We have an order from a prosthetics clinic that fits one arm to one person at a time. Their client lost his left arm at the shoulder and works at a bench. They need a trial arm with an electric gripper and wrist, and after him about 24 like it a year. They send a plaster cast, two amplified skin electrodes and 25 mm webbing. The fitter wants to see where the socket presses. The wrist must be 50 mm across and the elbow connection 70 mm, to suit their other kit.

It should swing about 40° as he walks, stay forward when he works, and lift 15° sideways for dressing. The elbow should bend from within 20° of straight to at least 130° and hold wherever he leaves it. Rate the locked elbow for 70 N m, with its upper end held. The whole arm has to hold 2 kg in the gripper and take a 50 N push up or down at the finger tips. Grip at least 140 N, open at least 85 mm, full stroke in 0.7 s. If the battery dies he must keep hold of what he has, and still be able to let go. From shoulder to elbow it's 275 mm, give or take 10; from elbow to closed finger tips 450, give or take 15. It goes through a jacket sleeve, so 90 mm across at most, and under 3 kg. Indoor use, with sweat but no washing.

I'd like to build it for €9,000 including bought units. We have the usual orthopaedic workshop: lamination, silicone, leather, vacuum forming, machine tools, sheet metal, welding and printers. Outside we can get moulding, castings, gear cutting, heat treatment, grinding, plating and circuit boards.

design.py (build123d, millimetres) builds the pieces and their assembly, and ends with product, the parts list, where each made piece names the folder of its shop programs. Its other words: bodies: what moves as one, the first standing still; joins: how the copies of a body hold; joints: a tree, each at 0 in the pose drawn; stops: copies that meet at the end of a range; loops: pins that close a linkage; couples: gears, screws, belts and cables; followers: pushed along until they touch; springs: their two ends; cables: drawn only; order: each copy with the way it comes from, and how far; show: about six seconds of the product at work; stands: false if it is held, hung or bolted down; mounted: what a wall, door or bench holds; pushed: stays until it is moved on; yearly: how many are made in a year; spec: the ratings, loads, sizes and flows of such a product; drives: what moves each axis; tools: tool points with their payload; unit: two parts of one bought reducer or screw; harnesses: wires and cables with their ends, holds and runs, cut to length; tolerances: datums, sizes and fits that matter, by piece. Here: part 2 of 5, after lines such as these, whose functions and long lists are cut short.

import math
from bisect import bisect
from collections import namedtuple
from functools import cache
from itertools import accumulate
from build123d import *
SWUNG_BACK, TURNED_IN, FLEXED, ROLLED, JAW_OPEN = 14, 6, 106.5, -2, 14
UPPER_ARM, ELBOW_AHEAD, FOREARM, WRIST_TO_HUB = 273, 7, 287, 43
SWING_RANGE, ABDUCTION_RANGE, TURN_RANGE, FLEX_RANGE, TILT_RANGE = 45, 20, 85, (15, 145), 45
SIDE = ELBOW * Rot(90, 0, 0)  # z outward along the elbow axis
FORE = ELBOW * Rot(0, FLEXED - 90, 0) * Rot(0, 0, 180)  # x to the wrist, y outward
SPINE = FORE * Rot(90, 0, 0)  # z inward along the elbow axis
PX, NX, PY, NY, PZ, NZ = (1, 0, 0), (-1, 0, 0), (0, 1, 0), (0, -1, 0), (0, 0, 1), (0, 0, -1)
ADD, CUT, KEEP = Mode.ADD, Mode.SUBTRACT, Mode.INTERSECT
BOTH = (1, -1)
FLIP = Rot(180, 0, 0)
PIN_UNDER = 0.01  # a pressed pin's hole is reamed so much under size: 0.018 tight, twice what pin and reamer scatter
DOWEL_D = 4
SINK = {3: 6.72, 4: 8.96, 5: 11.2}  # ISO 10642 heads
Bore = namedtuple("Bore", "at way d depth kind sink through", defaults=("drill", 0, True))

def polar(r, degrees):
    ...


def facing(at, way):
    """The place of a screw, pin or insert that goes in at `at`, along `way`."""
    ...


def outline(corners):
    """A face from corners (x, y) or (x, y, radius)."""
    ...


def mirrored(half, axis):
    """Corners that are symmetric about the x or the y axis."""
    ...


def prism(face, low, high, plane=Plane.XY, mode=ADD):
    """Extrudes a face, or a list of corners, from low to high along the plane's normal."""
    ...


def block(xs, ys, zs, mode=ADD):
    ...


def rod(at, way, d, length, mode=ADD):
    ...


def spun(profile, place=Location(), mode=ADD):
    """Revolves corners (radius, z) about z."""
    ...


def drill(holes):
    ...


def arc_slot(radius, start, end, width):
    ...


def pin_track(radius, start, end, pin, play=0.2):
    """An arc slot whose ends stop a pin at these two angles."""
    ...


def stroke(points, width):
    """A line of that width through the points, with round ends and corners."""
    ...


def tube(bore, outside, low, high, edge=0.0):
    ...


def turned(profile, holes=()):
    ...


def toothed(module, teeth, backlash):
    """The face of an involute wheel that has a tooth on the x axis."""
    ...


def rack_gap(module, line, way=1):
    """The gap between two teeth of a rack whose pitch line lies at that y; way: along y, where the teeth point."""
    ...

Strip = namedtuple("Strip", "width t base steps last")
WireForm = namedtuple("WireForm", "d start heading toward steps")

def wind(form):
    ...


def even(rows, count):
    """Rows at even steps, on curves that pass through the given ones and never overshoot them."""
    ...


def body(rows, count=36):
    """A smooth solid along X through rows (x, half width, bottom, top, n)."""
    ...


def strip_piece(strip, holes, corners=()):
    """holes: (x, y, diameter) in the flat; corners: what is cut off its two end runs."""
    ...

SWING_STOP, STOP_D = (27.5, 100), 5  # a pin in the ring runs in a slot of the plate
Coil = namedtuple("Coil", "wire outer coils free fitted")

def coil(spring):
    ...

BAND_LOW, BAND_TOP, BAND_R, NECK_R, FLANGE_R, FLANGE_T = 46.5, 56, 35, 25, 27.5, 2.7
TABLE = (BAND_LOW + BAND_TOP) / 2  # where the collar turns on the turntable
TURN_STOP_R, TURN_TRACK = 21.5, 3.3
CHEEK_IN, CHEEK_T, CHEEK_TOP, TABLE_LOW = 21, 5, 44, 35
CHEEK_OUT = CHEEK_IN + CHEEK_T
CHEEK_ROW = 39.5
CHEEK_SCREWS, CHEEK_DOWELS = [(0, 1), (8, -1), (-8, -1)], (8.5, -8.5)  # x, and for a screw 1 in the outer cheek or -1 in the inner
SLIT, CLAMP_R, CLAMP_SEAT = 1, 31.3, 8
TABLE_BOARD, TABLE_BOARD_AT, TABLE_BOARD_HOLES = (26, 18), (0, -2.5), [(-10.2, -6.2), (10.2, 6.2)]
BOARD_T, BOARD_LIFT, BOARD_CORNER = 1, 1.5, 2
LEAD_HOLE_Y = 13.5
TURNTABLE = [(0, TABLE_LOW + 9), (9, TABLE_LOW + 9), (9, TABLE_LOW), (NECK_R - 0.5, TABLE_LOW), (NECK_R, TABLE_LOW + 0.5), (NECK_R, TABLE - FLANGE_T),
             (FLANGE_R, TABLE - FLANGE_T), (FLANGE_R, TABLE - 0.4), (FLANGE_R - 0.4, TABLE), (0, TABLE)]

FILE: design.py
TURNTABLE_HOLES = [Bore((0, LEAD_HOLE_Y, TABLE), NZ, 7, TABLE - TABLE_LOW), Bore((TURN_STOP_R, 0, TABLE), NZ, 3 - PIN_UNDER, 5, "ream", through=False),
                   *(Bore((x + TABLE_BOARD_AT[0], y + TABLE_BOARD_AT[1], TABLE), NZ, 2, 4.3, "tap", through=False) for x, y in TABLE_BOARD_HOLES),
                   Bore((0, CHEEK_IN, CHEEK_ROW), NY, 7, CHEEK_IN - LEAD_HOLE_Y, "flat", through=False),
                   *(Bore((x, -s * CHEEK_IN, CHEEK_ROW), (0, s, 0), 5, 8.5, "tap", through=False) for x, s in CHEEK_SCREWS),
                   *(Bore((x, -CHEEK_IN, CHEEK_ROW), PY, 5 - PIN_UNDER, 7.5, "ream", through=False) for x in CHEEK_DOWELS)]


def make_turntable():
    with BuildPart() as table:
        spun(TURNTABLE)
        for s in BOTH:
            block((-30, 30), (s * CHEEK_IN, s * 30), (TABLE_LOW, CHEEK_TOP), CUT)
        drill(TURNTABLE_HOLES)
    return table.part


# A rubber liner, squeezed by a fifth, bears on both flanges whichever is the larger: 220 N on each screw hold 15 N m
LINING, LINER_WRAP, LINER_END = 1.2, 160, 2
LINER = Strip(5, 1.5, 0, [(LINER_END, LINER_WRAP, FLANGE_R - 0.3, 0)], LINER_END)
FRICTION_BAND = [(NECK_R + 0.3, BAND_LOW), (BAND_R, BAND_LOW), (BAND_R, BAND_TOP), (NECK_R + 0.3, BAND_TOP), (NECK_R + 0.3, TABLE + FLANGE_T + 0.05),
                 (FLANGE_R + LINING, TABLE + FLANGE_T + 0.05), (FLANGE_R + LINING, TABLE - FLANGE_T - 0.05), (NECK_R + 0.3, TABLE - FLANGE_T - 0.05)]
FRICTION_BAND_HOLES = [Bore((SLIT, -CLAMP_R, TABLE), PX, 3.4, CLAMP_SEAT - SLIT), Bore((SLIT, CLAMP_R, TABLE), PX, 3, 6, "tap", through=False),
                       Bore((21, -CLAMP_R, TABLE), NX, 6, 21 - CLAMP_SEAT, "flat", through=False)]


def make_band_liner():
    return strip_piece(LINER, [])


def make_friction_band():
    """One of two like halves."""
    with BuildPart() as half:
        spun(FRICTION_BAND)
        block((SLIT, 40), (-40, 40), (40, 60), KEEP)
        drill(FRICTION_BAND_HOLES)
    return half.part


# Seen from outside along the axle: x to the back, y up
AXLE_D, AXLE_END, DRUM_R, DRUM_W, DRUM_RIM, DRUM_HUB, DRUM_BORE, SPINE_T = 10, 8, 17, 13.2, 3.4, 15, 12, 6
ELBOW_STOP, STOP_BAR_D, BUFFER_D, SPRING_PIN, CRANK, CRANK_AHEAD, POST_D, POST_COLLAR = (25, 55), 6.5, 10, (23, 75), 19, 10, 6, 3.5
POST_AT = polar(CRANK, 270 - CRANK_AHEAD)
LEVER_LOW, LEVER_T, LEVER_BORE, LEVER_SWING, LEVER_PIN, CORD_EYE, CORD_PIN = 17.7, 3, 28, 70, (23, 215), (22, 192), (-2.5, 29)
# The cord's spliced eye lies round a post in a recess of the lever, wholly under its top; the cheek overlaps the post at every angle and keeps the eye on
CORD_D, EYE_POST, EYE_ROOM, EYE_FLOOR = 1.6, 4, 8.6, 0.9
CORD_Z = LEVER_LOW + EYE_FLOOR + 1
PAWL_PIVOT, PAWL_LENGTH, PAWL_T, PAWL_EYE, PAWL_BOSS, PAWL_TIP, HEART_DEPTH = (21.5, 285), 12, 2.5, (4, 7), 3, 1.2, 1.5
LANES = (17, 19.3, 21.6, 23.9)  # radii of the cam track
HEART = [*((1, pull) for pull in range(-2, 44, 9)), (3, 55), (3, 62), (2, 68), (2, 72), (2, 61), (1, 55), (1, 62), (0, 68),
         *((0, pull) for pull in range(72, 21, -10)), (1, 14)]  # lane, degrees of pull
# Against lifting, a ratchet: a pawl on the stop bar drops into the drum's toothed rim every 5 degrees, and its load draws it in.
# The balancer asks 1.3 N m of it at most; 50 N upward at the tips ask 22 N m, which is 590 MPa at the roots of two hardened teeth.
RATCHET_MODULE, RATCHET_TEETH, LIFT_LOW, LIFT_T, LIFT_AHEAD, LIFT_SWING, LIFT_EYE, LIFT_BACK = 0.5, 72, 0.35, 3, 23.3, 8, 4.8, 25.3
RATCHET_R, RATCHET_PITCH, RATCHET_PLAY = RATCHET_MODULE * RATCHET_TEETH / 2, math.pi * RATCHET_MODULE, 0.15
NOSE, LIFT_PIVOT = Rot(0, 0, ELBOW_STOP[1] + LIFT_AHEAD - 90), Vector(polar(ELBOW_STOP[0], 90 - LIFT_AHEAD))  # the pawl's own y runs through its nose
# Its spring is a wire that is screwed to the outer cheek and reaches down to its back: 0.7 to 1.4 N, and 800 MPa at most
LIFT_WIRE, LIFT_LOOP, LIFT_BEND, LIFT_LEG, LIFT_FREE = 0.8, 2, 1.6, 9, 4
LIFT_SPRING_AT = NOSE * Pos(-2.2 - LIFT_LOOP, LIFT_BACK + LIFT_WIRE / 2 - LIFT_LEG) * Rot(0, 0, 90)
LIFT_DROP = CHEEK_OUT - LIFT_LOW - 0.3
LIFT_SPRING = WireForm(LIFT_WIRE, (LIFT_LOOP, 0, LIFT_WIRE / 2), PY, NX, [
    *2 * [("bend", 135, LIFT_LOOP)], ("feed", LIFT_LEG - LIFT_BEND), ("turn", -90), ("bend", 90, LIFT_BEND, 0, LIFT_FREE), ("feed", LIFT_DROP + LIFT_WIRE / 2 - LIFT_BEND)])
LEAD_EYE, LEAD_BUSH, CHEEK_TIE = polar(12, 150), 8, (1, 22)
LOCK_HUB_SCREWS, LOCK_HUB_DOWELS = ([polar(10.5, a) for a in angles] for angles in ((45, 135, 225, 315), (0, 180)))
OUTER_CHEEK_HOLES = [*(Bore((*p, CHEEK_T), NZ, d, CHEEK_T, "ream")
                       for p, d in (((0, 0), AXLE_END), (polar(*ELBOW_STOP), STOP_D + 0.03), (polar(*SPRING_PIN), 2.5 - PIN_UNDER), (CORD_PIN, 3),
                                    *((p, DOWEL_D + 0.03) for p in LOCK_HUB_DOWELS), *(((x + ELBOW_AHEAD, CHEEK_ROW), 5.03) for x in CHEEK_DOWELS))),
                     Bore((*polar(*PAWL_PIVOT), CHEEK_T), NZ, 3, CHEEK_T, "tap"), *(Bore((*p, CHEEK_T), NZ, 4.5, CHEEK_T, sink=SINK[4]) for p in LOCK_HUB_SCREWS),
                     Bore((ELBOW_AHEAD, CHEEK_ROW, CHEEK_T), NZ, 5.5, CHEEK_T),
                     *(Bore(tuple((LIFT_SPRING_AT * Pos(*p, CHEEK_T)).position), NZ, 3, CHEEK_T, kind) for p, kind in (((0, 0), "tap"), ((LIFT_LEG - 0.4, -LIFT_LOOP), "drill")))]
INNER_CHEEK_HOLES = [*(Bore((*p, CHEEK_T), NZ, d, CHEEK_T, "ream") for p, d in (((0, 0), AXLE_END), (POST_AT, 8), (polar(*ELBOW_STOP), STOP_D))),
                     Bore((*LEAD_EYE, CHEEK_T), NZ, LEAD_BUSH, CHEEK_T), *(Bore((CHEEK_TIE[0] + s * 3, CHEEK_TIE[1] - s * 1.5, CHEEK_T), NZ, 3, CHEEK_T) for s in BOTH),
                     *(Bore((x + ELBOW_AHEAD, CHEEK_ROW, CHEEK_T), NZ, 5.2, CHEEK_T) for x, _ in CHEEK_SCREWS[1:])]


def pawl_angle(r):
    """Where the pawl's tip lies round the axle when it is at that radius."""
    return PAWL_PIVOT[1] - math.degrees(math.acos((PAWL_PIVOT[0] ** 2 + r ** 2 - PAWL_LENGTH ** 2) / (2 * PAWL_PIVOT[0] * r)))


def cheek_outline():
    with BuildSketch() as cheek:
        Circle(25)
        add(outline([(-6.5, 0), (20.5, 0), (20.5, CHEEK_TOP, 1), (-6.5, CHEEK_TOP, 1)]))
        fillet([v for v in cheek.vertices() if abs(math.hypot(v.X, v.Y) - 25) < 0.01 and v.Y > 5], 3.2)
    return cheek.sketch


def make_outer_cheek():
    with BuildPart() as cheek:
        prism(cheek_outline(), 0, CHEEK_T)
        with BuildSketch():
            for r in (LEVER_PIN[0], LEVER_PIN[0] + 2):
                add(pin_track(r, LEVER_PIN[1] - LEVER_SWING, LEVER_PIN[1], 3))
            with Locations(polar(21.5, pawl_angle(LANES[2]))):
                SlotOverall(14, 8, rotation=pawl_angle(LANES[2]))
        extrude(amount=CHEEK_T, mode=CUT)
        drill(OUTER_CHEEK_HOLES)
    return cheek.part


def make_inner_cheek():
    with BuildPart() as cheek:
        prism(cheek_outline(), 0, CHEEK_T)
        with BuildSketch():
            with Locations((ELBOW_AHEAD, CHEEK_TOP)):
                SlotOverall(24, 6.4, rotation=90)  # way of the lead
        extrude(amount=CHEEK_T, mode=CUT)
        drill(INNER_CHEEK_HOLES)
    return cheek.part


AXLE_STEP, AXLE_TIP = -SPINE_T - 2.1, CHEEK_OUT - 0.3
AXLE = [(0, -AXLE_TIP), (3.6, -AXLE_TIP), (3.99, -AXLE_TIP + 0.4), (3.99, -CHEEK_IN), (6.5, -CHEEK_IN), (6.5, AXLE_STEP), (4.98, AXLE_STEP),
        (4.98, CHEEK_IN - 0.3), (4.7, CHEEK_IN), (3.99, CHEEK_IN), (3.99, AXLE_TIP - 0.4), (3.6, AXLE_TIP), (0, AXLE_TIP)]
AXLE_HOLES = [Bore((0, 0, s * AXLE_TIP), (0, 0, -s), 5, 13, "tap", through=False) for s in BOTH]
DRUM = [(DRUM_BORE / 2, -SPINE_T - 2), (7.1, -SPINE_T - 2), (7.48, -SPINE_T - 1.6), (7.48, 0), *((RATCHET_R + RATCHET_MODULE, z) for z in (0, DRUM_RIM)), (DRUM_R, DRUM_RIM),
        (DRUM_R, DRUM_W), (DRUM_BORE / 2, DRUM_W)]  # no chamfer where the coils cross to the lock hub
HUB_LOW, HUB_STEP = DRUM_W + 0.1, LEVER_LOW - 0.1
LOCK_HUB = [(AXLE_D / 2, HUB_LOW), (DRUM_R, HUB_LOW), (DRUM_R, HUB_STEP), (LEVER_BORE / 2 - 0.05, HUB_STEP), (LEVER_BORE / 2 - 0.05, CHEEK_IN - 0.3), (LEVER_BORE / 2 - 0.35, CHEEK_IN),
            (AXLE_D / 2, CHEEK_IN)]
LOCK_HUB_HOLES = [*(Bore((*p, CHEEK_IN), NZ, 4, CHEEK_IN - HUB_LOW, "tap") for p in LOCK_HUB_SCREWS),
                  *(Bore((*p, CHEEK_IN), NZ, DOWEL_D - PIN_UNDER, CHEEK_IN - HUB_LOW, "ream") for p in LOCK_HUB_DOWELS)]
DRUM_SCREWS, DRUM_DOWELS = ([polar(11.5, a) for a in angles] for angles in ((45, 135, 225, 315), (90, 270)))
DRUM_HOLES = [*(Bore((*p, 0), PZ, 4, 7.5, "tap", through=False) for p in DRUM_SCREWS), *(Bore((*p, 0), PZ, DOWEL_D - PIN_UNDER, 6.5, "ream", through=False) for p in DRUM_DOWELS)]
# The stop bar is hardened and tempered, and yields at 100 N m. The lift pawl turns on it between a shoulder and the buffer
STOP_SEAT, STOP_SHOULDER, BUFFER_W = STOP_BAR_D / 2 - 0.015, LIFT_LOW + LIFT_T + 0.05, 9
STOP_BAR = [(0, -25), (2.1, -25), (2.512, -24.5), (2.512, -CHEEK_IN), (3, -CHEEK_IN), (3, -13), (STOP_SEAT, -12), (STOP_SEAT, STOP_SHOULDER), (3.7, STOP_SHOULDER), (3.7, 9), (3, 13),
            (3, CHEEK_IN - 0.3), (2.48, CHEEK_IN - 0.3), (2.48, 24.5), (2.1, 25), (0, 25)]
# The cord turns back round a sheave, and slides only in its eyelet and its eye: 32 N at the lever are 45 to 55 N at the loop
SHEAVE_D, SHEAVE_ROOT, SHEAVE_GROOVE, SHEAVE_LOW = 10, 7, 2, 2 * CORD_Z - CHEEK_IN
SHEAVE = tube(4, SHEAVE_D, SHEAVE_LOW + 0.05 - CORD_Z, CHEEK_IN - 0.05 - CORD_Z)
CORD_POST = [(0, SHEAVE_LOW - 0.7), (3.2, SHEAVE_LOW - 0.7), (3.5, SHEAVE_LOW - 0.4), (3.5, SHEAVE_LOW - 0.05), (1.97, SHEAVE_LOW - 0.05), (1.97, CHEEK_IN), (1.51, CHEEK_IN), (1.51, 25.4),
             (1.2, 25.8), (0, 25.8)]
POST_GROOVE = POST_COLLAR + 3.2
POST = [(0, -CHEEK_T), (3.6, -CHEEK_T), (4.015, -CHEEK_T + 0.6), (4.015, 0), (4.9, 0), (4.9, POST_COLLAR), (2.98, POST_COLLAR), (2.98, POST_GROOVE),
        (2.5, POST_GROOVE), (2.5, POST_GROOVE + 0.8), (2.98, POST_GROOVE + 0.8), (2.98, 8.4), (2.6, 8.8), (0, 8.8)]  # groove for DIN 6799 size 5


def make_elbow_axle():
    return turned(AXLE, AXLE_HOLES)


def make_lock_drum():
    with BuildPart() as drum:
        spun(DRUM)
        prism(toothed(RATCHET_MODULE, RATCHET_TEETH, RATCHET_PLAY), -DRUM_W, DRUM_W, mode=KEEP)
        drill(DRUM_HOLES)
    return drum.part


LIFT_HOLE = Bore((LIFT_PIVOT.X, LIFT_PIVOT.Y, LIFT_T), NZ, STOP_BAR_D, LIFT_T)
LIFT_TAIL, LIFT_RELIEF = -12, 0.5  # from this x on, the tail is thinner on both sides, and clears the spine and the wrap spring's leg


def make_lift_pawl():
    """The lever's pin runs under its tail, has lifted it out at 30 degrees of pull, and keeps it out from there on."""
    lowered = Pos(LIFT_PIVOT) * Rot(0, 0, LIFT_SWING) * Pos(-LIFT_PIVOT)
    spot = lambda r, angle: tuple((lowered * Pos(polar(r, angle))).position)[:2]  # a point of the tail, given as it lies when lifted
    dwell, (start, end), tip, belly = LEVER_PIN[0] + 1.5, (126, 182), RATCHET_R - RATCHET_MODULE, RATCHET_R + 2.3
    tangent = lambda angle, past: spot(dwell / math.cos(math.radians(past)), angle + past)
    with BuildPart() as pawl:
        with BuildSketch() as plan:
            add(outline([(-RATCHET_PITCH, belly, 1.6), (-RATCHET_PITCH, tip), (RATCHET_PITCH, tip), (RATCHET_PITCH, belly, 1.6), (LIFT_PIVOT.X, belly), (LIFT_PIVOT.X, LIFT_BACK),
                         (-40, LIFT_BACK), tangent(end, 50), (*tangent(start, (end - start) / 2), dwell), (*tangent(start, -14), 6)]))
            with Locations(spot(0, 0)):
                Circle(dwell + 3.8, mode=KEEP)
            with Locations(LIFT_PIVOT):
                Circle(LIFT_EYE)
            fillet([v for v in plan.vertices() if abs((Vector(v) - LIFT_PIVOT).length - LIFT_EYE) < 0.01 and v.X < LIFT_PIVOT.X], 1.6)
            fillet(plan.vertices().sort_by(Axis.Y)[0], 0.7)
        extrude(amount=LIFT_T)
        for k in (-1, 0, 1):
            prism(Pos(k * RATCHET_PITCH, 0, 0) * rack_gap(RATCHET_MODULE, RATCHET_R, -1), 0, LIFT_T, mode=CUT)
        for zs in ((0, LIFT_RELIEF), (LIFT_T - LIFT_RELIEF, LIFT_T)):
            block((-40, LIFT_TAIL), (-30, 30), zs, CUT)
        drill([LIFT_HOLE])
    return pawl.part


def make_lock_hub():
    return turned(LOCK_HUB, LOCK_HUB_HOLES)


def make_elbow_stop_pin():
    return turned(STOP_BAR)


def make_cord_pin():
    return turned(CORD_POST)


def make_cord_sheave():
    with BuildPart() as sheave:
        spun(SHEAVE)
        spun(tube(SHEAVE_ROOT, SHEAVE_D, -SHEAVE_GROOVE / 2, SHEAVE_GROOVE / 2), mode=CUT)
    return sheave.part


def make_anchor_post():
    return turned(POST)


# The wrap spring: flat wire on edge, 5 turns on the fixed hub and 12 on the drum, which lowering winds tighter.
# Wound 32 degrees further than it sits it is 0.19 tight and drags 0.22 N m; that holds 70 N m down to a friction of 0.075, and grease gives 0.1.
# At 70 N m the wire bears 1,230 MPa, the pin in its first leg 350 N, and its last leg is drawn 9 degrees on: the lever's pin rests 12 away.
# The lever has lifted it off the drum at 44 degrees, and the pawl holds the lever at 55. Its bore is ground with the legs held as they sit.
LOCK_WIRE, LOCK_PITCH, LOCK_TURNS, LOCK_FREE, LOCK_GAP, LOCK_EYE = (4, 0.75), 0.76, 17, 32, 12, (2.6, 3)  # the eye: its size and how far from the end
LOCK_COIL, LOCK_TOP = DRUM_R + LOCK_WIRE[0] / 2 - 0.02, 17.15
LOCK_START = SPRING_PIN[1] + math.degrees(math.acos(LOCK_COIL / SPRING_PIN[0]))
LOCK_WRAP = LOCK_TURNS * 360 + LEVER_PIN[1] - LOCK_GAP - math.degrees(math.acos(LOCK_COIL / LEVER_PIN[0])) - LOCK_START
LOCK_LEGS = (math.sqrt(SPRING_PIN[0] ** 2 - LOCK_COIL ** 2) + LOCK_EYE[1], math.sqrt(LEVER_PIN[0] ** 2 - LOCK_COIL ** 2) - 1.5)
LOCK_LOW = LOCK_TOP - LOCK_PITCH * LOCK_WRAP / 360
LOCK_SPRING = WireForm(LOCK_WIRE, (LOCK_COIL, -LOCK_LEGS[0], LOCK_TOP), PY, NX,
                       [("feed", LOCK_LEGS[0]), ("bend", LOCK_WRAP, LOCK_COIL, -LOCK_PITCH, LOCK_FREE), ("feed", LOCK_LEGS[1])])
# The return spring lies on a flanged arbor under the axle's screw and keeps the lever on its stop, away from that leg: 32 to 105 N mm
RETURN_WIRE, RETURN_COIL, RETURN_PITCH, RETURN_FREE, RETURN_LOW, RETURN_LEGS = 1, 6, 1.1, 30, CHEEK_OUT + 0.8, (24, 10)
RETURN_START = LEVER_PIN[1] + math.degrees(math.acos((RETURN_COIL + (RETURN_WIRE + 3) / 2) / LEVER_PIN[0]))
RETURN_WRAP = 5 * 360 - math.degrees(math.acos((RETURN_COIL + (RETURN_WIRE + DOWEL_D) / 2) / LOCK_HUB_DOWELS[0][0])) - RETURN_START
RETURN_TOP = RETURN_LOW + RETURN_PITCH * RETURN_WRAP / 360
RETURN_SPRING = WireForm(RETURN_WIRE, (RETURN_COIL, -RETURN_LEGS[0], RETURN_LOW), PY, NX,
                         [("feed", RETURN_LEGS[0]), ("bend", RETURN_WRAP, RETURN_COIL, RETURN_PITCH, -RETURN_FREE), ("feed", RETURN_LEGS[1])])
ARBOR_H = 7.2  # fully wound, the spring's bore is 0.45 clear of it
ARBOR = [(2.65, 0), (5, 0), (5, ARBOR_H - 0.8), (7.5, ARBOR_H - 0.8), (7.5, ARBOR_H), (2.65, ARBOR_H)]
PAWL_SPAN = Vector(polar(LANES[1], pawl_angle(LANES[1]))) - Vector(polar(*PAWL_PIVOT))
PAWL_PLACE = SIDE * Pos(*polar(*PAWL_PIVOT), CHEEK_OUT) * Rot(0, 0, math.degrees(math.atan2(PAWL_SPAN.Y, PAWL_SPAN.X)))
PAWL_HOLE, PAWL_SHOULDER = Bore((0, 0, 0), PZ, PAWL_EYE[0] + 0.03, PAWL_T, "ream"), PAWL_T + 0.5


def make_lock_spring():
    with BuildPart() as spring:
        spun(tube(2 * LOCK_COIL - LOCK_WIRE[0], 2 * LOCK_COIL + LOCK_WIRE[0], LOCK_LOW - LOCK_WIRE[1] / 2, LOCK_TOP + LOCK_WIRE[1] / 2))
        for angle, z, length in ((0, LOCK_TOP, -LOCK_LEGS[0]), (LOCK_WRAP, LOCK_LOW, LOCK_LEGS[1])):
            wire = Rot(0, 0, angle) * (Plane.XZ * Pos(LOCK_COIL, z) * Face.make_rect(LOCK_WIRE[0] - 0.02, LOCK_WIRE[1]))
            extrude(wire, length, dir=polar(1, angle + 90))
        rod((LOCK_COIL, LOCK_EYE[1] - LOCK_LEGS[0], LOCK_TOP - 1), PZ, LOCK_EYE[0], 2, CUT)
    return spring.part


def make_return_spring():
    r = RETURN_WIRE / 2
    with BuildPart() as spring:
        spun(tube(2 * (RETURN_COIL - r), 2 * (RETURN_COIL + r), RETURN_LOW - r, RETURN_TOP + r))
        for angle, z, turn, length in zip((0, RETURN_WRAP), (RETURN_LOW, RETURN_TOP), (-90, 90), RETURN_LEGS):
            rod((*polar(RETURN_COIL, angle), z), polar(1, angle + turn), RETURN_WIRE - 0.02, length)
    return spring.part


def make_switch_pawl():
    """In the notch it holds 32 N: 190 MPa in its hardened tip and 70 MPa in its boss."""
    with BuildPart() as pawl:
        add(eye_link(PAWL_LENGTH, (PAWL_EYE[1] / 2, PAWL_BOSS / 2 + 0.2), PAWL_BOSS, PAWL_T, [PAWL_HOLE]))
        rod((PAWL_LENGTH, 0, 0), NZ, PAWL_BOSS, CHEEK_T)
        rod((PAWL_LENGTH, 0, -CHEEK_T), NZ, PAWL_TIP, HEART_DEPTH)
    return pawl.part


def make_lift_pawl_spring():
    with BuildPart() as spring:
        wind(LIFT_SPRING)
    return spring.part


def make_spring_arbor():
    return turned(ARBOR)


def eye_recess():
    return arc_slot(CORD_EYE[0], CORD_EYE[1] - 20, CORD_EYE[1], EYE_ROOM)


def make_release_lever():
    """A light pull opens the lock while it lasts. A firm pull leaves the pawl in the heart's notch, and the next one frees it.
    Friction keeps the pawl in its lane until a ramp moves it to the next, so it goes round the track one way only."""
    track = [polar(LANES[lane], pawl_angle(LANES[lane]) + pull) for lane, pull in HEART]
    with BuildPart() as lever:
        with BuildSketch() as plan:
            add(outline([(0, 0), *(polar(40, a) for a in (184, 235, 285, 332))]))
            Circle(26, mode=KEEP)
            Circle(LEVER_BORE / 2 + 3.5)
            fillet([v for v in plan.vertices() if math.hypot(v.X, v.Y) < 20 and v.Y < -0.1], 3.2)
            Circle(LEVER_BORE / 2, mode=CUT)
        extrude(amount=LEVER_T)
        prism(stroke(track, PAWL_TIP + 0.3), LEVER_T - HEART_DEPTH, LEVER_T, mode=CUT)
        prism(eye_recess(), EYE_FLOOR, LEVER_T, mode=CUT)
        rod((*polar(*CORD_EYE), 0), PZ, EYE_POST, LEVER_T)
        drill(LEVER_HOLES)
    return lever.part


LEVER_HOLES = [Bore((*polar(*LEVER_PIN), LEVER_T), NZ, 3 - PIN_UNDER, LEVER_T, "ream")]

BALL_R, BALL_HALF, DOME_R, DOME_TOP, DOME_BLEND, COVER_WALL, SKIRT = 34, 17, 28.5, 39, 3, 2, 9
HOUSING_ROWS = [(SKIRT - 2, 2.5, 34), (28, 6, 35), (BAND_LOW + 1, ELBOW_AHEAD, BAND_R)]  # height, centre, radius
CROOK, CROOK_BLEND = [(-28, 37), (-17.5, 29)], 5  # the sloping face under the housing's front
CROOK_PLANE = Plane((CROOK[0][0], 0, CROOK[0][1]), z_dir=(CROOK[0][1] - CROOK[1][1], 0, CROOK[1][0] - CROOK[0][0]))
COVER_SCREWS, COVER_GAP = [(-22.3, 41), (36.3, 41)], 0.4  # the gap lets the screws draw the halves onto the turntable
CORD_HOLE, EYELET = facing((-19.3, -16, 35.5), NX), (2.4, 4, 4.5)  # the eyelet: bore, outside, length


def housing(inset):
    with BuildPart() as hood:
        for z, x, r in HOUSING_ROWS:
            with BuildSketch(Plane.XY.offset(z)):
                with Locations((x, 0)):
                    Circle(r - inset)
        loft()
        split(bisect_by=CROOK_PLANE.offset(inset))
        fillet(hood.faces().filter_by(CROOK_PLANE)[0].edges().filter_by(GeomType.LINE, reverse=True), CROOK_BLEND - inset)
        block((-50, 50), (-50, 50), (SKIRT + inset, BAND_LOW - 0.2 - inset), KEEP)
        for s in BOTH:
            with BuildSketch():
                with BuildLine():
                    crown = Spline((DOME_R - inset, s * 26), (23 - 0.7 * inset, s * (35 - 0.7 * inset)), (12, s * (38.2 - inset)), (0, s * (DOME_TOP - inset)), tangents=[(0, s), (-1, 0)])
                    Polyline(crown @ 1, (0, 0), (DOME_R - inset, 0), crown @ 0)
                make_face()
            revolve(axis=Axis.Y)
        if not inset:
            fillet([e for e in hood.edges() if abs((e @ 0.5).Y) > 30 and (e @ 0.5).Z > SKIRT], DOME_BLEND)
    return hood.part

@cache
def elbow_cover():
    with BuildPart() as ball_room:
        Sphere(BALL_R + 1.2, rotation=(90, 0, 0))
        for s in BOTH:
            rod((0, s * (BALL_HALF + 0.6), 0), (0, s, 0), 2 * DOME_R + 0.2, 30, CUT)
        block((0, 45), (-12, 12), (0, SKIRT + 1))
    with BuildPart() as cover:
        add(housing(0))
        add(housing(COVER_WALL), mode=CUT)
        for x, z in COVER_SCREWS:
            with BuildPart():
                block((x - 3.8, x + 3.8), (-9, 24), (z - 3.8, BAND_LOW - 1))
                rod((ELBOW_AHEAD, 0, 0), PZ, 2 * BAND_R - 3, BAND_LOW, KEEP)
        add(ball_room.part, mode=CUT)
        rod((ELBOW_AHEAD, 0, TABLE_LOW), PZ, 2 * NECK_R, 15, CUT)
    return cover.part


def make_cord_eyelet():
    bore, outside, length = EYELET
    return turned([(bore / 2, 0.8, 0.75), (bore / 2, -length, 0.7), (outside / 2, -length), (outside / 2, 0), (outside / 2 + 0.8, 0), (outside / 2 + 0.8, 0.8)])


def make_outer_elbow_cover():
    with BuildPart() as boss:
        spun(tube(0, EYELET[1] + 3.5, -10, 0), CORD_HOLE)
        add(housing(COVER_WALL / 2), mode=KEEP)
    with BuildPart() as cover:
        add([elbow_cover(), boss.part])
        block((-50, 50), (-50, -COVER_GAP / 2), (-50, 50), KEEP)
        drill([Bore((x, 0, z), NY, 1.7, 8, through=False) for x, z in COVER_SCREWS])
        spun([(0, -12), (EYELET[1] / 2 + 0.05, -12), (EYELET[1] / 2 + 0.05, 0), (EYELET[1] / 2 + 1, 0), (EYELET[1] / 2 + 1, 1), (0, 1)], CORD_HOLE, CUT)
    return cover.part


def make_inner_elbow_cover():
    with BuildPart() as cover:
        add(elbow_cover())
        block((-50, 50), (COVER_GAP / 2, 50), (-50, 50), KEEP)
        for x, z in COVER_SCREWS:
            out = math.copysign(1, x)
            prism([(x + 9 * out, z - 2.4), (x - 2.4 * out, z - 2.4, 2), (x - 2.4 * out, z + 2.4, 2), (x + 9 * out, z + 2.4)], -25, -3, Plane.XZ, CUT)
            drill([Bore((x, 0, z), PY, 2.5, 3)])
    return cover.part


# ---------------------------------------------------------------- forearm: x from the elbow axis to the wrist
FORE_WALL, SEAM_X, SHELL_END, FLOOR, HATCH_TOP, HATCH = 2.2, 184, 276, -26.5, -29, (14, 125)
# x, half width, bottom, top, fullness
FORE_ROWS = [(15, 37.5, -36.5, 29, 2.3), (31, 39.5, -37.5, 25, 2.5), (49, 40.5, -38, 25, 2.5), (67, 41, -38.5, 28, 2.5), (85, 41, -39, 30.5, 2.5), (104, 40, -39, 32, 2.4),
             (126, 38, -38, 32, 2.3), (156, 34.5, -35.5, 30, 2.15), (185, 31, -33, 27.5, 2), (217, 28, -30.5, 25.7, 2), (245, 26.5, -28, 25.2, 2), (280, 25.2, -25.2, 25.2, 2)]
DIMPLES, PARTING_Z, TAPE_X = [(36, -16), (51, -15.5), (63, -15)], -2, 237
FLOOR_SCREWS, HATCH_SCREWS, TOP_SCREWS, SPINE_TOP, SPINE_END = (75, 99), (24.5, 112), (122, 142), 24, 183
SEAM_TABS, RIM_BORE, LUG_TOP, LUG_ANGLE = (95, 163), 57, 27, 42
SEAM_TAB = [(0.8, -1.5), (-0.45, -1.5), (-0.45, -7), (-1.4, -8.5), (-3.3, -8.5), (-3.3, 0), (-0.2, 6)]  # from the wall's inside
LUG_WAY = Vector(math.cos(math.radians(LUG_ANGLE)), 0, math.sin(math.radians(LUG_ANGLE)))
LUG_SEAT = Vector(0, -SPINE_T / 2, 0) + LUG_WAY * LUG_TOP
ROD_Y, ROD_Z, PUSH_LINK, ROD_HEAD, SPRING_SEAT, WHEEL_X, WHEEL_R = -16, -16, 47.5, 9, 126, (143, 152), 17  # the balancer
MOTOR_BOARD, MOTOR_BOARD_HOLES = (26, 24), [(-5, 9.3), (10.2, -9.3)]
FORE_BOARD_AT = (122, -3)
FORE_BOARD = SPINE * Pos(*FORE_BOARD_AT, -BOARD_LIFT) * FLIP
RING_SPIGOT, RING_LENGTH = 45.8, 36


def slider_x(flexed):
    x, z = polar(CRANK, CRANK_AHEAD - flexed)
    return x + math.sqrt(PUSH_LINK ** 2 - (ROD_Z - z) ** 2)


CRANK_AT, SLIDER_X = Vector(polar(CRANK, CRANK_AHEAD - FLEXED)), slider_x(FLEXED)
SLIDER_ENDS = (slider_x(FLEX_RANGE[1]), math.sqrt((CRANK + PUSH_LINK) ** 2 - ROD_Z ** 2))
# A shoe on the rod's pin runs in a groove of the spine and takes the link's side force, 46 N at most, so the rod's tail only steadies the spring
SHOE, SHOE_W, SHOE_FLOOR, SHOE_TOP = 11, 7, 2, -ROD_Y - 5.1
SHOE_WAY = [(x + s * 2.8, ROD_Z) for x, s in zip(SLIDER_ENDS, (-1, 1))]


def along_rod(x):
    return FORE * Pos(x, ROD_Y, ROD_Z) * Rot(0, 90, 0)


@cache
def forearm_body(inset):
    ball = BALL_R - inset
    rows = [(-ball * math.cos(a), r := ball * math.sin(a), -r, r, 2) for a in map(math.radians, (6, 18, 30, 42, 54, 66, 78))]
    rows += [(x, half - inset, low + inset, high - inset, n) for x, half, low, high, n in [(0, BALL_R + 0.5, -BALL_R - 0.7, BALL_R - 0.5, 2), *FORE_ROWS]]
    return body(rows, 48)


def scoop(grow):
    """The room that the upper arm takes in the forearm at full flexion."""
    with BuildPart() as arm:
        spun([(0, 10), (36 + grow, 10), (36.4 + grow, BAND_TOP), (40.5 + grow, 130), (0, 130)], Pos(ELBOW_AHEAD, 0, 0))
        split(bisect_by=CROOK_PLANE.offset(-1 - grow))
    return Rot(0, 0, 180) * Rot(0, 90 - FLEX_RANGE[1], 0) * arm.part


@cache
def forearm_skin():
    """The hollow forearm before it is parted."""
    with BuildPart() as room:
        add(forearm_body(FORE_WALL))
        add(scoop(FORE_WALL), mode=CUT)
        block((FOREARM - RING_LENGTH - 0.5, 290), (-50, 50), (-50, 50), CUT)
        block((HATCH[0] - FORE_WALL, HATCH[1] + FORE_WALL), (-50, 50), (-50, FLOOR), CUT)
        block((TOP_SCREWS[0] - 7, TOP_SCREWS[1] + 7), (-9, 3), (SPINE_TOP, 40), CUT)
    with BuildPart() as rebate:  # round each dome
        rod((0, -50, 0), PY, 2 * DOME_R + 5, 100)
        block((-3, 40), (-50, 50), (-40, 40), KEEP)
        add(forearm_body(0.6) - scoop(1.2), mode=CUT)
    with BuildPart() as skin:
        add(forearm_body(0))
        add(rebate.part, mode=CUT)
        add(scoop(0), mode=CUT)
        add(room.part, mode=CUT)
        block((SHELL_END, 290), (-50, 50), (-50, 50), CUT)
        rod((FOREARM - RING_LENGTH - 3, 0, 0), PX, RING_SPIGOT + 0.2, 40, CUT)
        for s in BOTH:
            rod((0, s * BALL_HALF, 0), (0, s, 0), 2 * DOME_R + 1.6, 30, CUT)
    return skin.part


def lower_zone(gap):
    """All that the lower shell takes: below the seam, but for the scoop's bottom."""
    with BuildPart() as zone:
        prism([(-40, -50), (SEAM_X + gap, -50), (SEAM_X + gap, -2 + gap, 3), (104, -4 + gap, 100), (70, gap, 100), (30, -1 + gap), (-40, gap)], -50, 50, Plane.XZ)
        block((28.5 + gap, 70 - gap), (-27 + gap, 27 - gap), (-10, 5), CUT)
    return zone.part


def forearm_row(x):
    return min(even(FORE_ROWS, 300), key=lambda row: abs(row[0] - x))


def flank(x, z):
    """The y of the forearm's outer side."""
    _, half, low, high, n = forearm_row(x)
    return half * (1 - abs((2 * z - low - high) / (high - low)) ** n) ** (1 / n)


def hatch_outline(gap):
    return mirrored([(HATCH[0] - gap, 34 + gap, 14), (HATCH[1] + gap, 31 + gap, 12)], "x")


def make_forearm_shell():
    with BuildPart() as shell:
        add(forearm_skin())
        add(lower_zone(0.15), mode=CUT)
        for x in SEAM_TABS:  # they back the lower shell's edge against a hand's grip
            ends = [forearm_row(x + end) for end in (-5, 5)]
            for s in BOTH:
                add(Solid.make_loft([Wire.make_polygon([(at_x, s * (half - FORE_WALL + y), z) for y, z in SEAM_TAB]) for at_x, half, *_ in ends]))
        block((-40, 27), (-50, 50), (-50, 50), CUT)
        parting = [(x, flank(x, PARTING_Z) - 0.35) for x in range(SEAM_X - 4, TAPE_X, 8)]  # the seam's line runs on to the wrist
        for s in BOTH:
            prism([(x, s * y) for x, y in (*parting, (parting[-1][0], 35), (parting[0][0], 35))], PARTING_Z - 0.3, PARTING_Z + 0.3, mode=CUT)
        prism([(flank(190, z) + out, z - 1.3 * out) for z, out in ((-26, -0.3), (-27, -0.3), (-27, 1), (-26, 1))], 188, 192, Plane.YZ, CUT)  # a notch beside the seam
        with BuildPart(mode=CUT):
            Sphere(BALL_R + 0.3, rotation=(90, 0, 0))
            block((0, 40), (-BALL_HALF - 0.3, BALL_HALF + 0.3), (-40, 40), KEEP)
        for x in TOP_SCREWS:
            drill([Bore((x, -SPINE_T / 2, 35), NZ, 3.4, 12), Bore((x, -SPINE_T / 2, 35), NZ, 6.4, 32 - SPINE_TOP, "flat", through=False)])
    return shell.part


def make_lower_shell():
    with BuildPart() as shell:
        add(forearm_skin())
        add(lower_zone(-0.15), mode=KEEP)
        prism(hatch_outline(0.3), -50, HATCH_TOP, mode=CUT)
        rod((0, -20, 0), PY, RIM_BORE, 40, CUT)
        rod((WHEEL_X[0] - 1.5, ROD_Y - 4, ROD_Z - 3), PX, 2 * WHEEL_R, WHEEL_X[1] - WHEEL_X[0] + 3, CUT)  # window of the finger wheel
        block((WHEEL_X[0] - 1.5, WHEEL_X[1] + 1.5), (ROD_Y - WHEEL_R - 0.3, ROD_Y), (ROD_Z - 3, 0), CUT)
        with Locations(*((x, flank(x, z) + 1, z) for x, z in DIMPLES)):
            Sphere(1.5, mode=CUT)
        drill([Bore((x, -SPINE_T / 2, HATCH_TOP), PZ, 3.4, FLOOR - HATCH_TOP) for x in FLOOR_SCREWS + HATCH_SCREWS])
    return shell.part


def make_underside_cover():
    with BuildPart() as room:
        add(forearm_body(FORE_WALL))
        prism(hatch_outline(-FORE_WALL), -50, HATCH_TOP + 1, mode=KEEP)
        for x in HATCH_SCREWS:
            rod((x, -SPINE_T / 2, -50), PZ, 11, 30, CUT)
    with BuildPart() as cover:
        add(forearm_body(0))
        prism(hatch_outline(0), -50, HATCH_TOP, mode=KEEP)
        add(room.part, mode=CUT)
        for x in HATCH_SCREWS:
            drill([Bore((x, -SPINE_T / 2, -42), PZ, 3.4, 14), Bore((x, -SPINE_T / 2, -42), PZ, 6.4, 42 + HATCH_TOP - 2, "flat", through=False)])
    return cover.part


def make_crook_cover():
    """The top of the ball, which closes the crook at every angle."""
    with BuildPart() as cover:
        Sphere(BALL_R, rotation=(90, 0, 0))
        Sphere(BALL_R - FORE_WALL, rotation=(90, 0, 0), mode=CUT)
        rod((0, -20, 0), PY, RIM_BORE, 40, CUT)
        rod(LUG_SEAT, LUG_WAY, 10, 5.5)
        rod((0, 0, 0), PY, 2 * LUG_TOP + 6, LIFT_T, CUT)  # room for the lift pawl
        prism([(-40, 0.1), (30, -0.9), (40, -0.8), (40, 40), (-40, 40)], -BALL_HALF, BALL_HALF, Plane.XZ, KEEP)
        block((20, 40), (-BALL_HALF, ROD_Y + 2.5), (-2, 1), CUT)  # room for the balancer's link when the arm is straight
        drill([Bore(LUG_SEAT, LUG_WAY, 3.4, 8), Bore(LUG_SEAT + LUG_WAY * 8, -LUG_WAY, 6.4, 3.5, "flat", through=False)])
    return cover.part


def make_wrist_tape():
    with BuildPart() as tape:
        add(forearm_body(-0.5))
        block((TAPE_X - 4, SHELL_END + 0.5), (-40, 40), (-40, 40), KEEP)
        block((0, TAPE_X), (10, 40), (-40, 40), CUT)
        add(forearm_body(-0.03), mode=CUT)
        spun([(25.02, SHELL_END + 0.05), (26.6, SHELL_END + 0.05), (26.4, SHELL_END + 4), (25.5, FOREARM - 0.5), (25.02, FOREARM - 0.5)], Rot(0, 90, 0))
    return tape.part


BULKHEAD_T, BULKHEAD_X, BULKHEAD_SCREWS = 6, WHEEL_X[1], (4, 17)
STRUT_T, STRUT_HALF, STRUT_SCREWS, STRUT_DOWELS, KEY_FLOOR, PRONG = 6, 22, [(160, -16), (177, -7)], [(165.5, -9), (177.5, -16.5)], 19.3, 17
# A bumper on the spine meets the stop bar as the arm straightens. 2 kg that drop from level with the lock open bring 8 J:
# it takes them in 7 mm, at 76 N m if nothing else gave way
STOP_ENDS = [270 - flexed - ELBOW_STOP[1] for flexed in FLEX_RANGE[::-1]]  # where the bar lies from the spine, bent and straight
BUMPER_D, BUMPER_H, BUMPER_STUD, BUMPER_AT = 12, 15, 6, (24, 8)
BUMPER_TURN = Rot(0, 0, STOP_ENDS[1] + math.degrees(math.asin((BUMPER_H + BUFFER_D / 2 - BUMPER_AT[1]) / ELBOW_STOP[0])))
BUMPER_SEAT = Plane(BUMPER_TURN * facing((*BUMPER_AT, SPINE_T / 2), PY))
SPINE_TIE = SPINE * Pos(17, 2, SPINE_T) * Rot(0, 0, 30)
SPINE_HOLES = [*(Bore((*p, SPINE_T), NZ, d, SPINE_T, "ream") for p, d in (((0, 0), DRUM_HUB), *((p, DOWEL_D + 0.03) for p in DRUM_DOWELS + STRUT_DOWELS))),
               *(Bore((*p, SPINE_T), NZ, 4.2, SPINE_T) for p in DRUM_SCREWS), *(Bore((*p, SPINE_T), NZ, 5, SPINE_T, "tap") for p in STRUT_SCREWS),
               *(Bore((FORE_BOARD_AT[0] + x, FORE_BOARD_AT[1] - y, SPINE_T), NZ, 2, SPINE_T, "tap") for x, y in MOTOR_BOARD_HOLES),
               *(Bore((x, FLOOR, SPINE_T / 2), PY, 3, 6.5, "tap", through=False) for x in FLOOR_SCREWS + HATCH_SCREWS),
               *(Bore((x, SPINE_TOP, SPINE_T / 2), NY, 3, 6.5, "tap", through=False) for x in TOP_SCREWS),
               Bore((*polar(LUG_TOP, LUG_ANGLE), SPINE_T / 2), (*polar(-1, LUG_ANGLE), 0), 3, 6.5, "tap", through=False),
               Bore(tuple(BUMPER_SEAT.origin), tuple(-BUMPER_SEAT.z_dir), 3, BUMPER_STUD + 0.8, "tap", through=False),
               *(Bore((BULKHEAD_X + BULKHEAD_T / 2, y, 0), PZ, 3.3, SPINE_T, sink=SINK[3]) for y in BULKHEAD_SCREWS)]
STRUT_HOLES = [*(Bore((*p, STRUT_T), NZ, 5.3, STRUT_T) for p in STRUT_SCREWS), *(Bore((*p, STRUT_T), NZ, DOWEL_D - PIN_UNDER, STRUT_T, "ream") for p in STRUT_DOWELS)]


def make_forearm_spine():
    """Two lugs at its root end the range on the stop bar that spans the cheeks; the lower one carries the bumper."""
    middle, seat = BUMPER_AT
    with BuildPart() as spine:
        prism([(-19.5, 18, 17), (-19.5, FLOOR, 25), (WHEEL_X[0] - 0.4, FLOOR, 2), (WHEEL_X[0] - 0.4, -1, 1), (WHEEL_X[1] + 0.6, -1, 1),
               (WHEEL_X[1] + 0.6, -STRUT_HALF, 2), (SPINE_END, -STRUT_HALF, 5), (SPINE_END, -3, 4), (159, SPINE_TOP, 4),
               (112, SPINE_TOP, 8), (58, -8.5, 20), (32, -8.5, 8), (12, 18, 16)], 0, SPINE_T)
        prism(Rot(0, 0, LUG_ANGLE) * outline([(0, 0), (10, -9), (LUG_TOP, -7, 2), (LUG_TOP, 7.5), (20, 12), (8, 15)]), 0, SPINE_T)
        prism(pin_track(ELBOW_STOP[0], *STOP_ENDS, BUFFER_D, 0.6), 0, SPINE_T, mode=CUT)
        prism(BUMPER_TURN * outline([(0, seat), (middle + 5.8, seat), (middle + 1.8, seat + 10, 10), (10, seat + 18)]), 0, SPINE_T)
        prism(BUMPER_TURN * outline([(middle - 7.5, -BUMPER_H), (middle - 7.5, seat, 1.4), (35, seat), (35, -BUMPER_H)]), 0, SPINE_T, mode=CUT)  # room for its bulge
        prism([(80, -22.5, 3), (90, -22.5, 3), (94, -16, 3), (106, -16, 4), (106, 11, 4), (80, -3.5, 4)], 0, SPINE_T, mode=CUT)
        prism(stroke(SHOE_WAY, SHOE_W), SHOE_FLOOR, SPINE_T, mode=CUT)
        drill(SPINE_HOLES)
    return spine.part


def make_stop_bumper():
    return turned([(0, 1), (BUMPER_D / 2, 1), (BUMPER_D / 2, BUMPER_H, 1), (0, BUMPER_H)])


def make_bumper_stud():
    return turned([(0, -BUMPER_STUD), (1.2, -BUMPER_STUD), (1.5, 0.3 - BUMPER_STUD), (1.5, 0), (BUMPER_D / 2, 0), (BUMPER_D / 2, 1), (0, 1)])


def make_wrist_strut():
    """Carries the wrist's load past the shell to the spine: a fork round the rotator, whose prongs are bonded in the wrist ring's keyways"""
    back = FOREARM - RING_LENGTH
    prong = [(back + PRONG, -STRUT_HALF), (back + PRONG, -KEY_FLOOR - 0.05), (back, -KEY_FLOOR - 0.05), (back, -14.5, 1)]
    with BuildPart() as strut:
        prism([(154, -10, 3), (154, -STRUT_HALF, 3), *prong, (190, -14.5, 5), (190, 1, 5), (209, 14.5, 10), *((c[0], -c[1], *c[2:]) for c in prong[::-1]), (205, STRUT_HALF, 20)], 0, STRUT_T)
        drill(STRUT_HOLES)
    return strut.part


PUSH_LINK_T, PUSH_LINK_BOW, SLIDER_PIN = 3, 4, 4
PUSH_LINK_HOLES = [Bore((0, 0, PUSH_LINK_T), NZ, POST_D, PUSH_LINK_T, "ream"), Bore((PUSH_LINK, 0, PUSH_LINK_T), NZ, SLIDER_PIN + 0.03, PUSH_LINK_T, "ream")]


def eye_link(length, eyes, waist, thickness, holes):
    with BuildPart() as link:
        with BuildSketch() as flat:
            Rectangle(length, waist, align=(Align.MIN, Align.CENTER))
            for x, r in zip((0, length), eyes):
                with Locations((x, 0)):
                    Circle(r)
            fillet([v for v in flat.vertices() if abs(abs(v.Y) - waist / 2) < 1e-3], 5)
        extrude(amount=thickness)
        drill(holes)
    return link.part


def make_balancer_link():
    """Bowed, so that it passes under the shell's scoop while the bumper gives way."""
    with BuildPart() as link:
        with BuildSketch() as flat:
            SlotArc(Edge.make_three_point_arc((0, 0), (PUSH_LINK / 2, -PUSH_LINK_BOW), (PUSH_LINK, 0)), 6)
            for x, r in ((0, 5.5), (PUSH_LINK, 4.5)):
                with Locations((x, 0)):
                    Circle(r)
            fillet([v for v in flat.vertices() if 0 < v.X < PUSH_LINK], 5)
        extrude(amount=PUSH_LINK_T)
        drill(PUSH_LINK_HOLES)
    return link.part


# The spring is too slender to stand free. An acetal guide in each end, 0.3 clear of the coils, leaves 39 mm of it between them with the arm fully bent, too short to buckle
SPRING_FLANGE = 1
SPRING_GUIDE = [(4.05, -SPRING_FLANGE), (8.9, -SPRING_FLANGE), (8.9, 0), (6.7, 0), (6.7, 19), (5.7, 22), (4.05, 22)]
ROD = [(0, -4.5), (4.5, -4.5), (5, -4), (5, ROD_HEAD - 3), (8.9, ROD_HEAD - 3), (8.9, ROD_HEAD - SPRING_FLANGE), (3.95, ROD_HEAD - SPRING_FLANGE), (3.95, 119.5), (3.45, 120), (0, 120)]
ROD_SLOT, ROD_SLOT_END = 3.4, 5.2
ROD_HOLES = [Bore((0, 5, 0), NY, SLIDER_PIN - PIN_UNDER, 10, "ream")]
SLEEVE_D, SLEEVE_LENGTH, SLEEVE_FLAT, SLEEVE_FLAT_FROM = 12, 40, 5.2, 15  # M12 x 1
SLEEVE_GROOVE = (4.8, 37.8, 38.9)  # for DIN 471 size 10, which ends the setting 5 mm before the spring is solid
SLEEVE = [(4, SPRING_FLANGE), (8.9, SPRING_FLANGE), (8.9, 3), (5.3, 3), (5.3, 5), (6, 5), (6, 35.8), (5, 36.8), (5, SLEEVE_GROOVE[1]), SLEEVE_GROOVE[:2], SLEEVE_GROOVE[::2], (5, SLEEVE_GROOVE[2]),
          (5, SLEEVE_LENGTH), (4, SLEEVE_LENGTH)]
FINGER_WHEEL = tube(0, 2 * WHEEL_R, 0, WHEEL_X[1] - WHEEL_X[0], 0.8)
FINGER_WHEEL_HOLES = [Bore((0, 0, WHEEL_X[1] - WHEEL_X[0]), NZ, SLEEVE_D, WHEEL_X[1] - WHEEL_X[0], "tap")]
SHOE_HOLE = Bore((0, 0, SHOE_FLOOR + 0.4), PZ, SLIDER_PIN - 0.05, SHOE_TOP - SHOE_FLOOR, "ream")
# 2.1 N/mm on the 19 mm crank give up to 2.3 N m. Where that is more than the forearm weighs (near the face, or without the gripper), the lift pawl holds it
BALANCER_SPRING = Coil(2, 18, 19, 124, SPRING_SEAT - SLIDER_X - ROD_HEAD)


def make_balancer_rod():
    with BuildPart() as slider:
        spun(ROD)
        block((-6, 6), (-ROD_SLOT / 2, ROD_SLOT / 2), (-5, ROD_SLOT_END), CUT)
        drill(ROD_HOLES)
    return slider.part


def make_balancer_shoe():
    with BuildPart() as shoe:
        prism(mirrored([(SHOE / 2, -SHOE / 2, 1), (SHOE / 2, SHOE / 2, 1)], "y"), SPINE_T + 0.15, SHOE_TOP)
        prism(stroke([(s * (SHOE - SHOE_W) / 2, 0) for s in BOTH], SHOE_W - 0.15), SHOE_HOLE.at[2], SHOE_TOP)
        drill([SHOE_HOLE])
    return shoe.part


def make_balancer_sleeve():
    with BuildPart() as sleeve:
        spun(SLEEVE)
        block((-7, -SLEEVE_FLAT), (-7, 7), (SLEEVE_FLAT_FROM, SLEEVE_LENGTH), CUT)
    return sleeve.part


def make_spring_guide():
    return turned(SPRING_GUIDE)


def make_balancer_wheel():
    return turned(FINGER_WHEEL, FINGER_WHEEL_HOLES)


def make_balancer_spring():
    return coil(BALANCER_SPRING)


BULKHEAD_FOOT = -SPINE_T - ROD_Y
BULKHEAD_HOLES = [Bore((ROD_Z - z, BULKHEAD_FOOT, BULKHEAD_T / 2), NY, 3, 7, "tap", through=False) for z in BULKHEAD_SCREWS]


def make_balancer_bulkhead():
    """The flat in its hole keeps the sleeve from turning."""
    with BuildPart() as bulkhead:
        prism([(9.5, -9.5, 9), (9.5, BULKHEAD_FOOT, 4), (-37.5, BULKHEAD_FOOT), (-37.5, 0, 2), (-8, -9.5, 9)], 0, BULKHEAD_T)
        with BuildPart(mode=CUT):
            rod((0, 0, 0), PZ, SLEEVE_D + 0.4, BULKHEAD_T)
            block((-8, -SLEEVE_FLAT - 0.15), (-8, 8), (0, BULKHEAD_T), CUT)
        drill(BULKHEAD_HOLES)
    return bulkhead.part


def circuit_board(size, holes):
    with BuildPart() as board:
        with BuildSketch():
            RectangleRounded(*size, BOARD_CORNER)
            with Locations(*holes):
                Circle(1.1, mode=CUT)
        extrude(amount=BOARD_T)
    return board.part


def make_rotator_board():
    return circuit_board(MOTOR_BOARD, MOTOR_BOARD_HOLES)


def make_gripper_board():
    return circuit_board(MOTOR_BOARD, MOTOR_BOARD_HOLES)


def make_turntable_board():
    return circuit_board(TABLE_BOARD, TABLE_BOARD_HOLES)


# ---------------------------------------------------------------- wrist: z from the face of the 50 mm wrist ring
WRIST_BEARING, LOCK_THREAD, LOCK_DEPTH, ROTATOR_BACK = (25, 37, 7), 40, 8, -33  # 6805, M40 x 1
BEARING_BACK = -LOCK_DEPTH - WRIST_BEARING[2]
# The lock ring clamps the bearing on the ring's own shoulder. The rotator lies behind it with 0.1 of end play,
# and its two lugs stand in a slot across the ring's ledge: 1.5 N m are 45 N and 8 MPa on each
ROTATOR_R, LEDGE_R, ROTATOR_LUG = 17.5, 15.5, 6
WRIST_RING = [(LEDGE_R, -RING_LENGTH), (22.2, -RING_LENGTH), (RING_SPIGOT / 2, -RING_LENGTH + 0.7), (RING_SPIGOT / 2, -30), (20.5, -30), (20.5, -25), (RING_SPIGOT / 2, -25),
              (RING_SPIGOT / 2, SHELL_END - FOREARM), (25, SHELL_END - FOREARM), (25, -0.5), (24.5, 0), (20.2, 0), (20.2, -0.4), (LOCK_THREAD / 2, -0.4), (LOCK_THREAD / 2, -5.5),
              (20.2, -5.5), (20.2, -7.5), (18.5, -7.5), (18.5, BEARING_BACK), (ROTATOR_R, BEARING_BACK), (ROTATOR_R, ROTATOR_BACK), (LEDGE_R, ROTATOR_BACK)]
LOCK_RING = [(16.5, -LOCK_DEPTH), (18.2, -LOCK_DEPTH), (18.2, -5.3), (19.4, -5.3), (LOCK_THREAD / 2, -4.7), (LOCK_THREAD / 2, -0.3), (16.5, -0.3)]
LOCK_RING_HOLES = [Bore((s * 18, 0, -0.3), NZ, 1.5, 2, through=False) for s in BOTH]  # for a pin spanner
COUPLING_R, LIP_R, CATCH_GROOVE = 16.3, 13.5, (15, -2, -5.2)  # the groove behind the lip: radius, from, to
COUPLING = [(9, -17.8), (12.1, -17.8), (12.5, -17.4), (12.5, BEARING_BACK - 1.3), (11.95, BEARING_BACK - 1.3), (11.95, BEARING_BACK), (12.5, BEARING_BACK),  # groove for DIN 471 size 25
            (12.5, -LOCK_DEPTH), (14.2, -LOCK_DEPTH), (14.2, -7.4), (COUPLING_R, -7.4), (COUPLING_R, 0), (LIP_R + 0.5, 0), (LIP_R, -0.6), (LIP_R, CATCH_GROOVE[1]),
            CATCH_GROOVE[:2], CATCH_GROOVE[::2], (LIP_R, CATCH_GROOVE[2]), (LIP_R, -5.6), (9.4, -5.6), (9, -6)]
RING_KEYWAY = [(-0.1, -RING_LENGTH - 10), (STRUT_T + 0.1, -RING_LENGTH - 10), *((y, PRONG - RING_LENGTH + 3, 2.6) for y in (STRUT_T + 0.1, -0.1))]


def make_wrist_ring():
    with BuildPart() as wrist_ring:
        spun(WRIST_RING)
        for s in BOTH:
            prism(RING_KEYWAY, *sorted((s * KEY_FLOOR, s * 25)), Plane.YZ, CUT)
        block((-ROTATOR_LUG / 2, ROTATOR_LUG / 2), (-25, 25), (-RING_LENGTH, ROTATOR_BACK), CUT)
    return wrist_ring.part


def make_lock_ring():
    return turned(LOCK_RING, LOCK_RING_HOLES)


def make_wrist_coupling():
    return turned(COUPLING)


def make_rotator():
    case, front = ROTATOR_R - 0.05, BEARING_BACK - 0.1
    with BuildPart() as rotator:
        rod((0, 0, -RING_LENGTH), PZ, 2 * case, RING_LENGTH + ROTATOR_BACK)
        Box(ROTATOR_LUG - 0.08, 50, 100, mode=KEEP)
        spun([(0, -60), (11.5, -60), (12.5, -59), (12.5, ROTATOR_BACK), (case, ROTATOR_BACK), (case, front), (16, front), (16, -19), (12.05, -19), (12.05, -23), (0, -23)])
    return rotator.part


def make_rotator_output():
    """Drive disc with two dogs and the coaxial contact pin."""
    with BuildPart() as output:
        spun([(0, -22.95), (12, -22.95), (12, -18), (3, -18), (3, -4), (2.2, -3), (0, -3)])
        for s in BOTH:
            block((s * 5.5, s * 8.5), (-1.5, 1.5), (-18, -15))
    return output.part


# ---------------------------------------------------------------- gripper: x from the tilt axis to the tips
PLUG_FACE, COAX_D = 5.5, 10
WRIST_PLUG = [(COAX_D / 2, -17.8), (8, -17.8), (8.97, -16.6), (8.97, 0), (COUPLING_R, 0), (COUPLING_R, 0.4), (18, 0.4), (18, PLUG_FACE - 0.5), (17.5, PLUG_FACE), (COAX_D / 2, PLUG_FACE)]
YOKE_SCREW, BRACKET_SCREWS, DOG_SLOT, DOG_FLOOR = 11.5, [(s * 6.8, s * 13.2) for s in BOTH], 3.1, -14.8
WRIST_PLUG_HOLES = [*(Bore((s * YOKE_SCREW, 0, PLUG_FACE), NZ, 4, PLUG_FACE, "tap") for s in BOTH), *(Bore((*p, PLUG_FACE), NZ, 3, PLUG_FACE, "tap") for p in BRACKET_SCREWS)]
# Two sprung catches hook 1.2 behind the coupling's lip with square faces. Either holds alone: a pull of 500 N bends it to 300 MPa and doesn't open it.
# The key opens only the outer one. The inner one's end lies 2 deep in a well of the bracket, where a grasp doesn't reach it and a finger tip does.
# The gripper comes out only while both are pressed, with 11 N each, and their lead-ins let it click in.
CATCH_W, CATCH_LEG, CATCH_TOE, CATCH_END, CATCH_FLOOR, CATCH_TOP, CATCH_TRAVEL = 5, (10.9, 13.1), 14.7, 19.7, 1.6, 9.3, 1.8
CATCH_FACE, CATCH_BACK, CATCH_SPRING_Z = CATCH_GROOVE[1] - 0.15, CATCH_LEG[0] - CATCH_TRAVEL, 3.9
CATCH_HOLE = Bore((0, CATCH_LEG[0], CATCH_SPRING_Z), PY, 3.4, 6.7, "flat", through=False)
CATCH_SPRING = Coil(0.5, 3.2, 9, 11, CATCH_TRAVEL + CATCH_HOLE.depth)
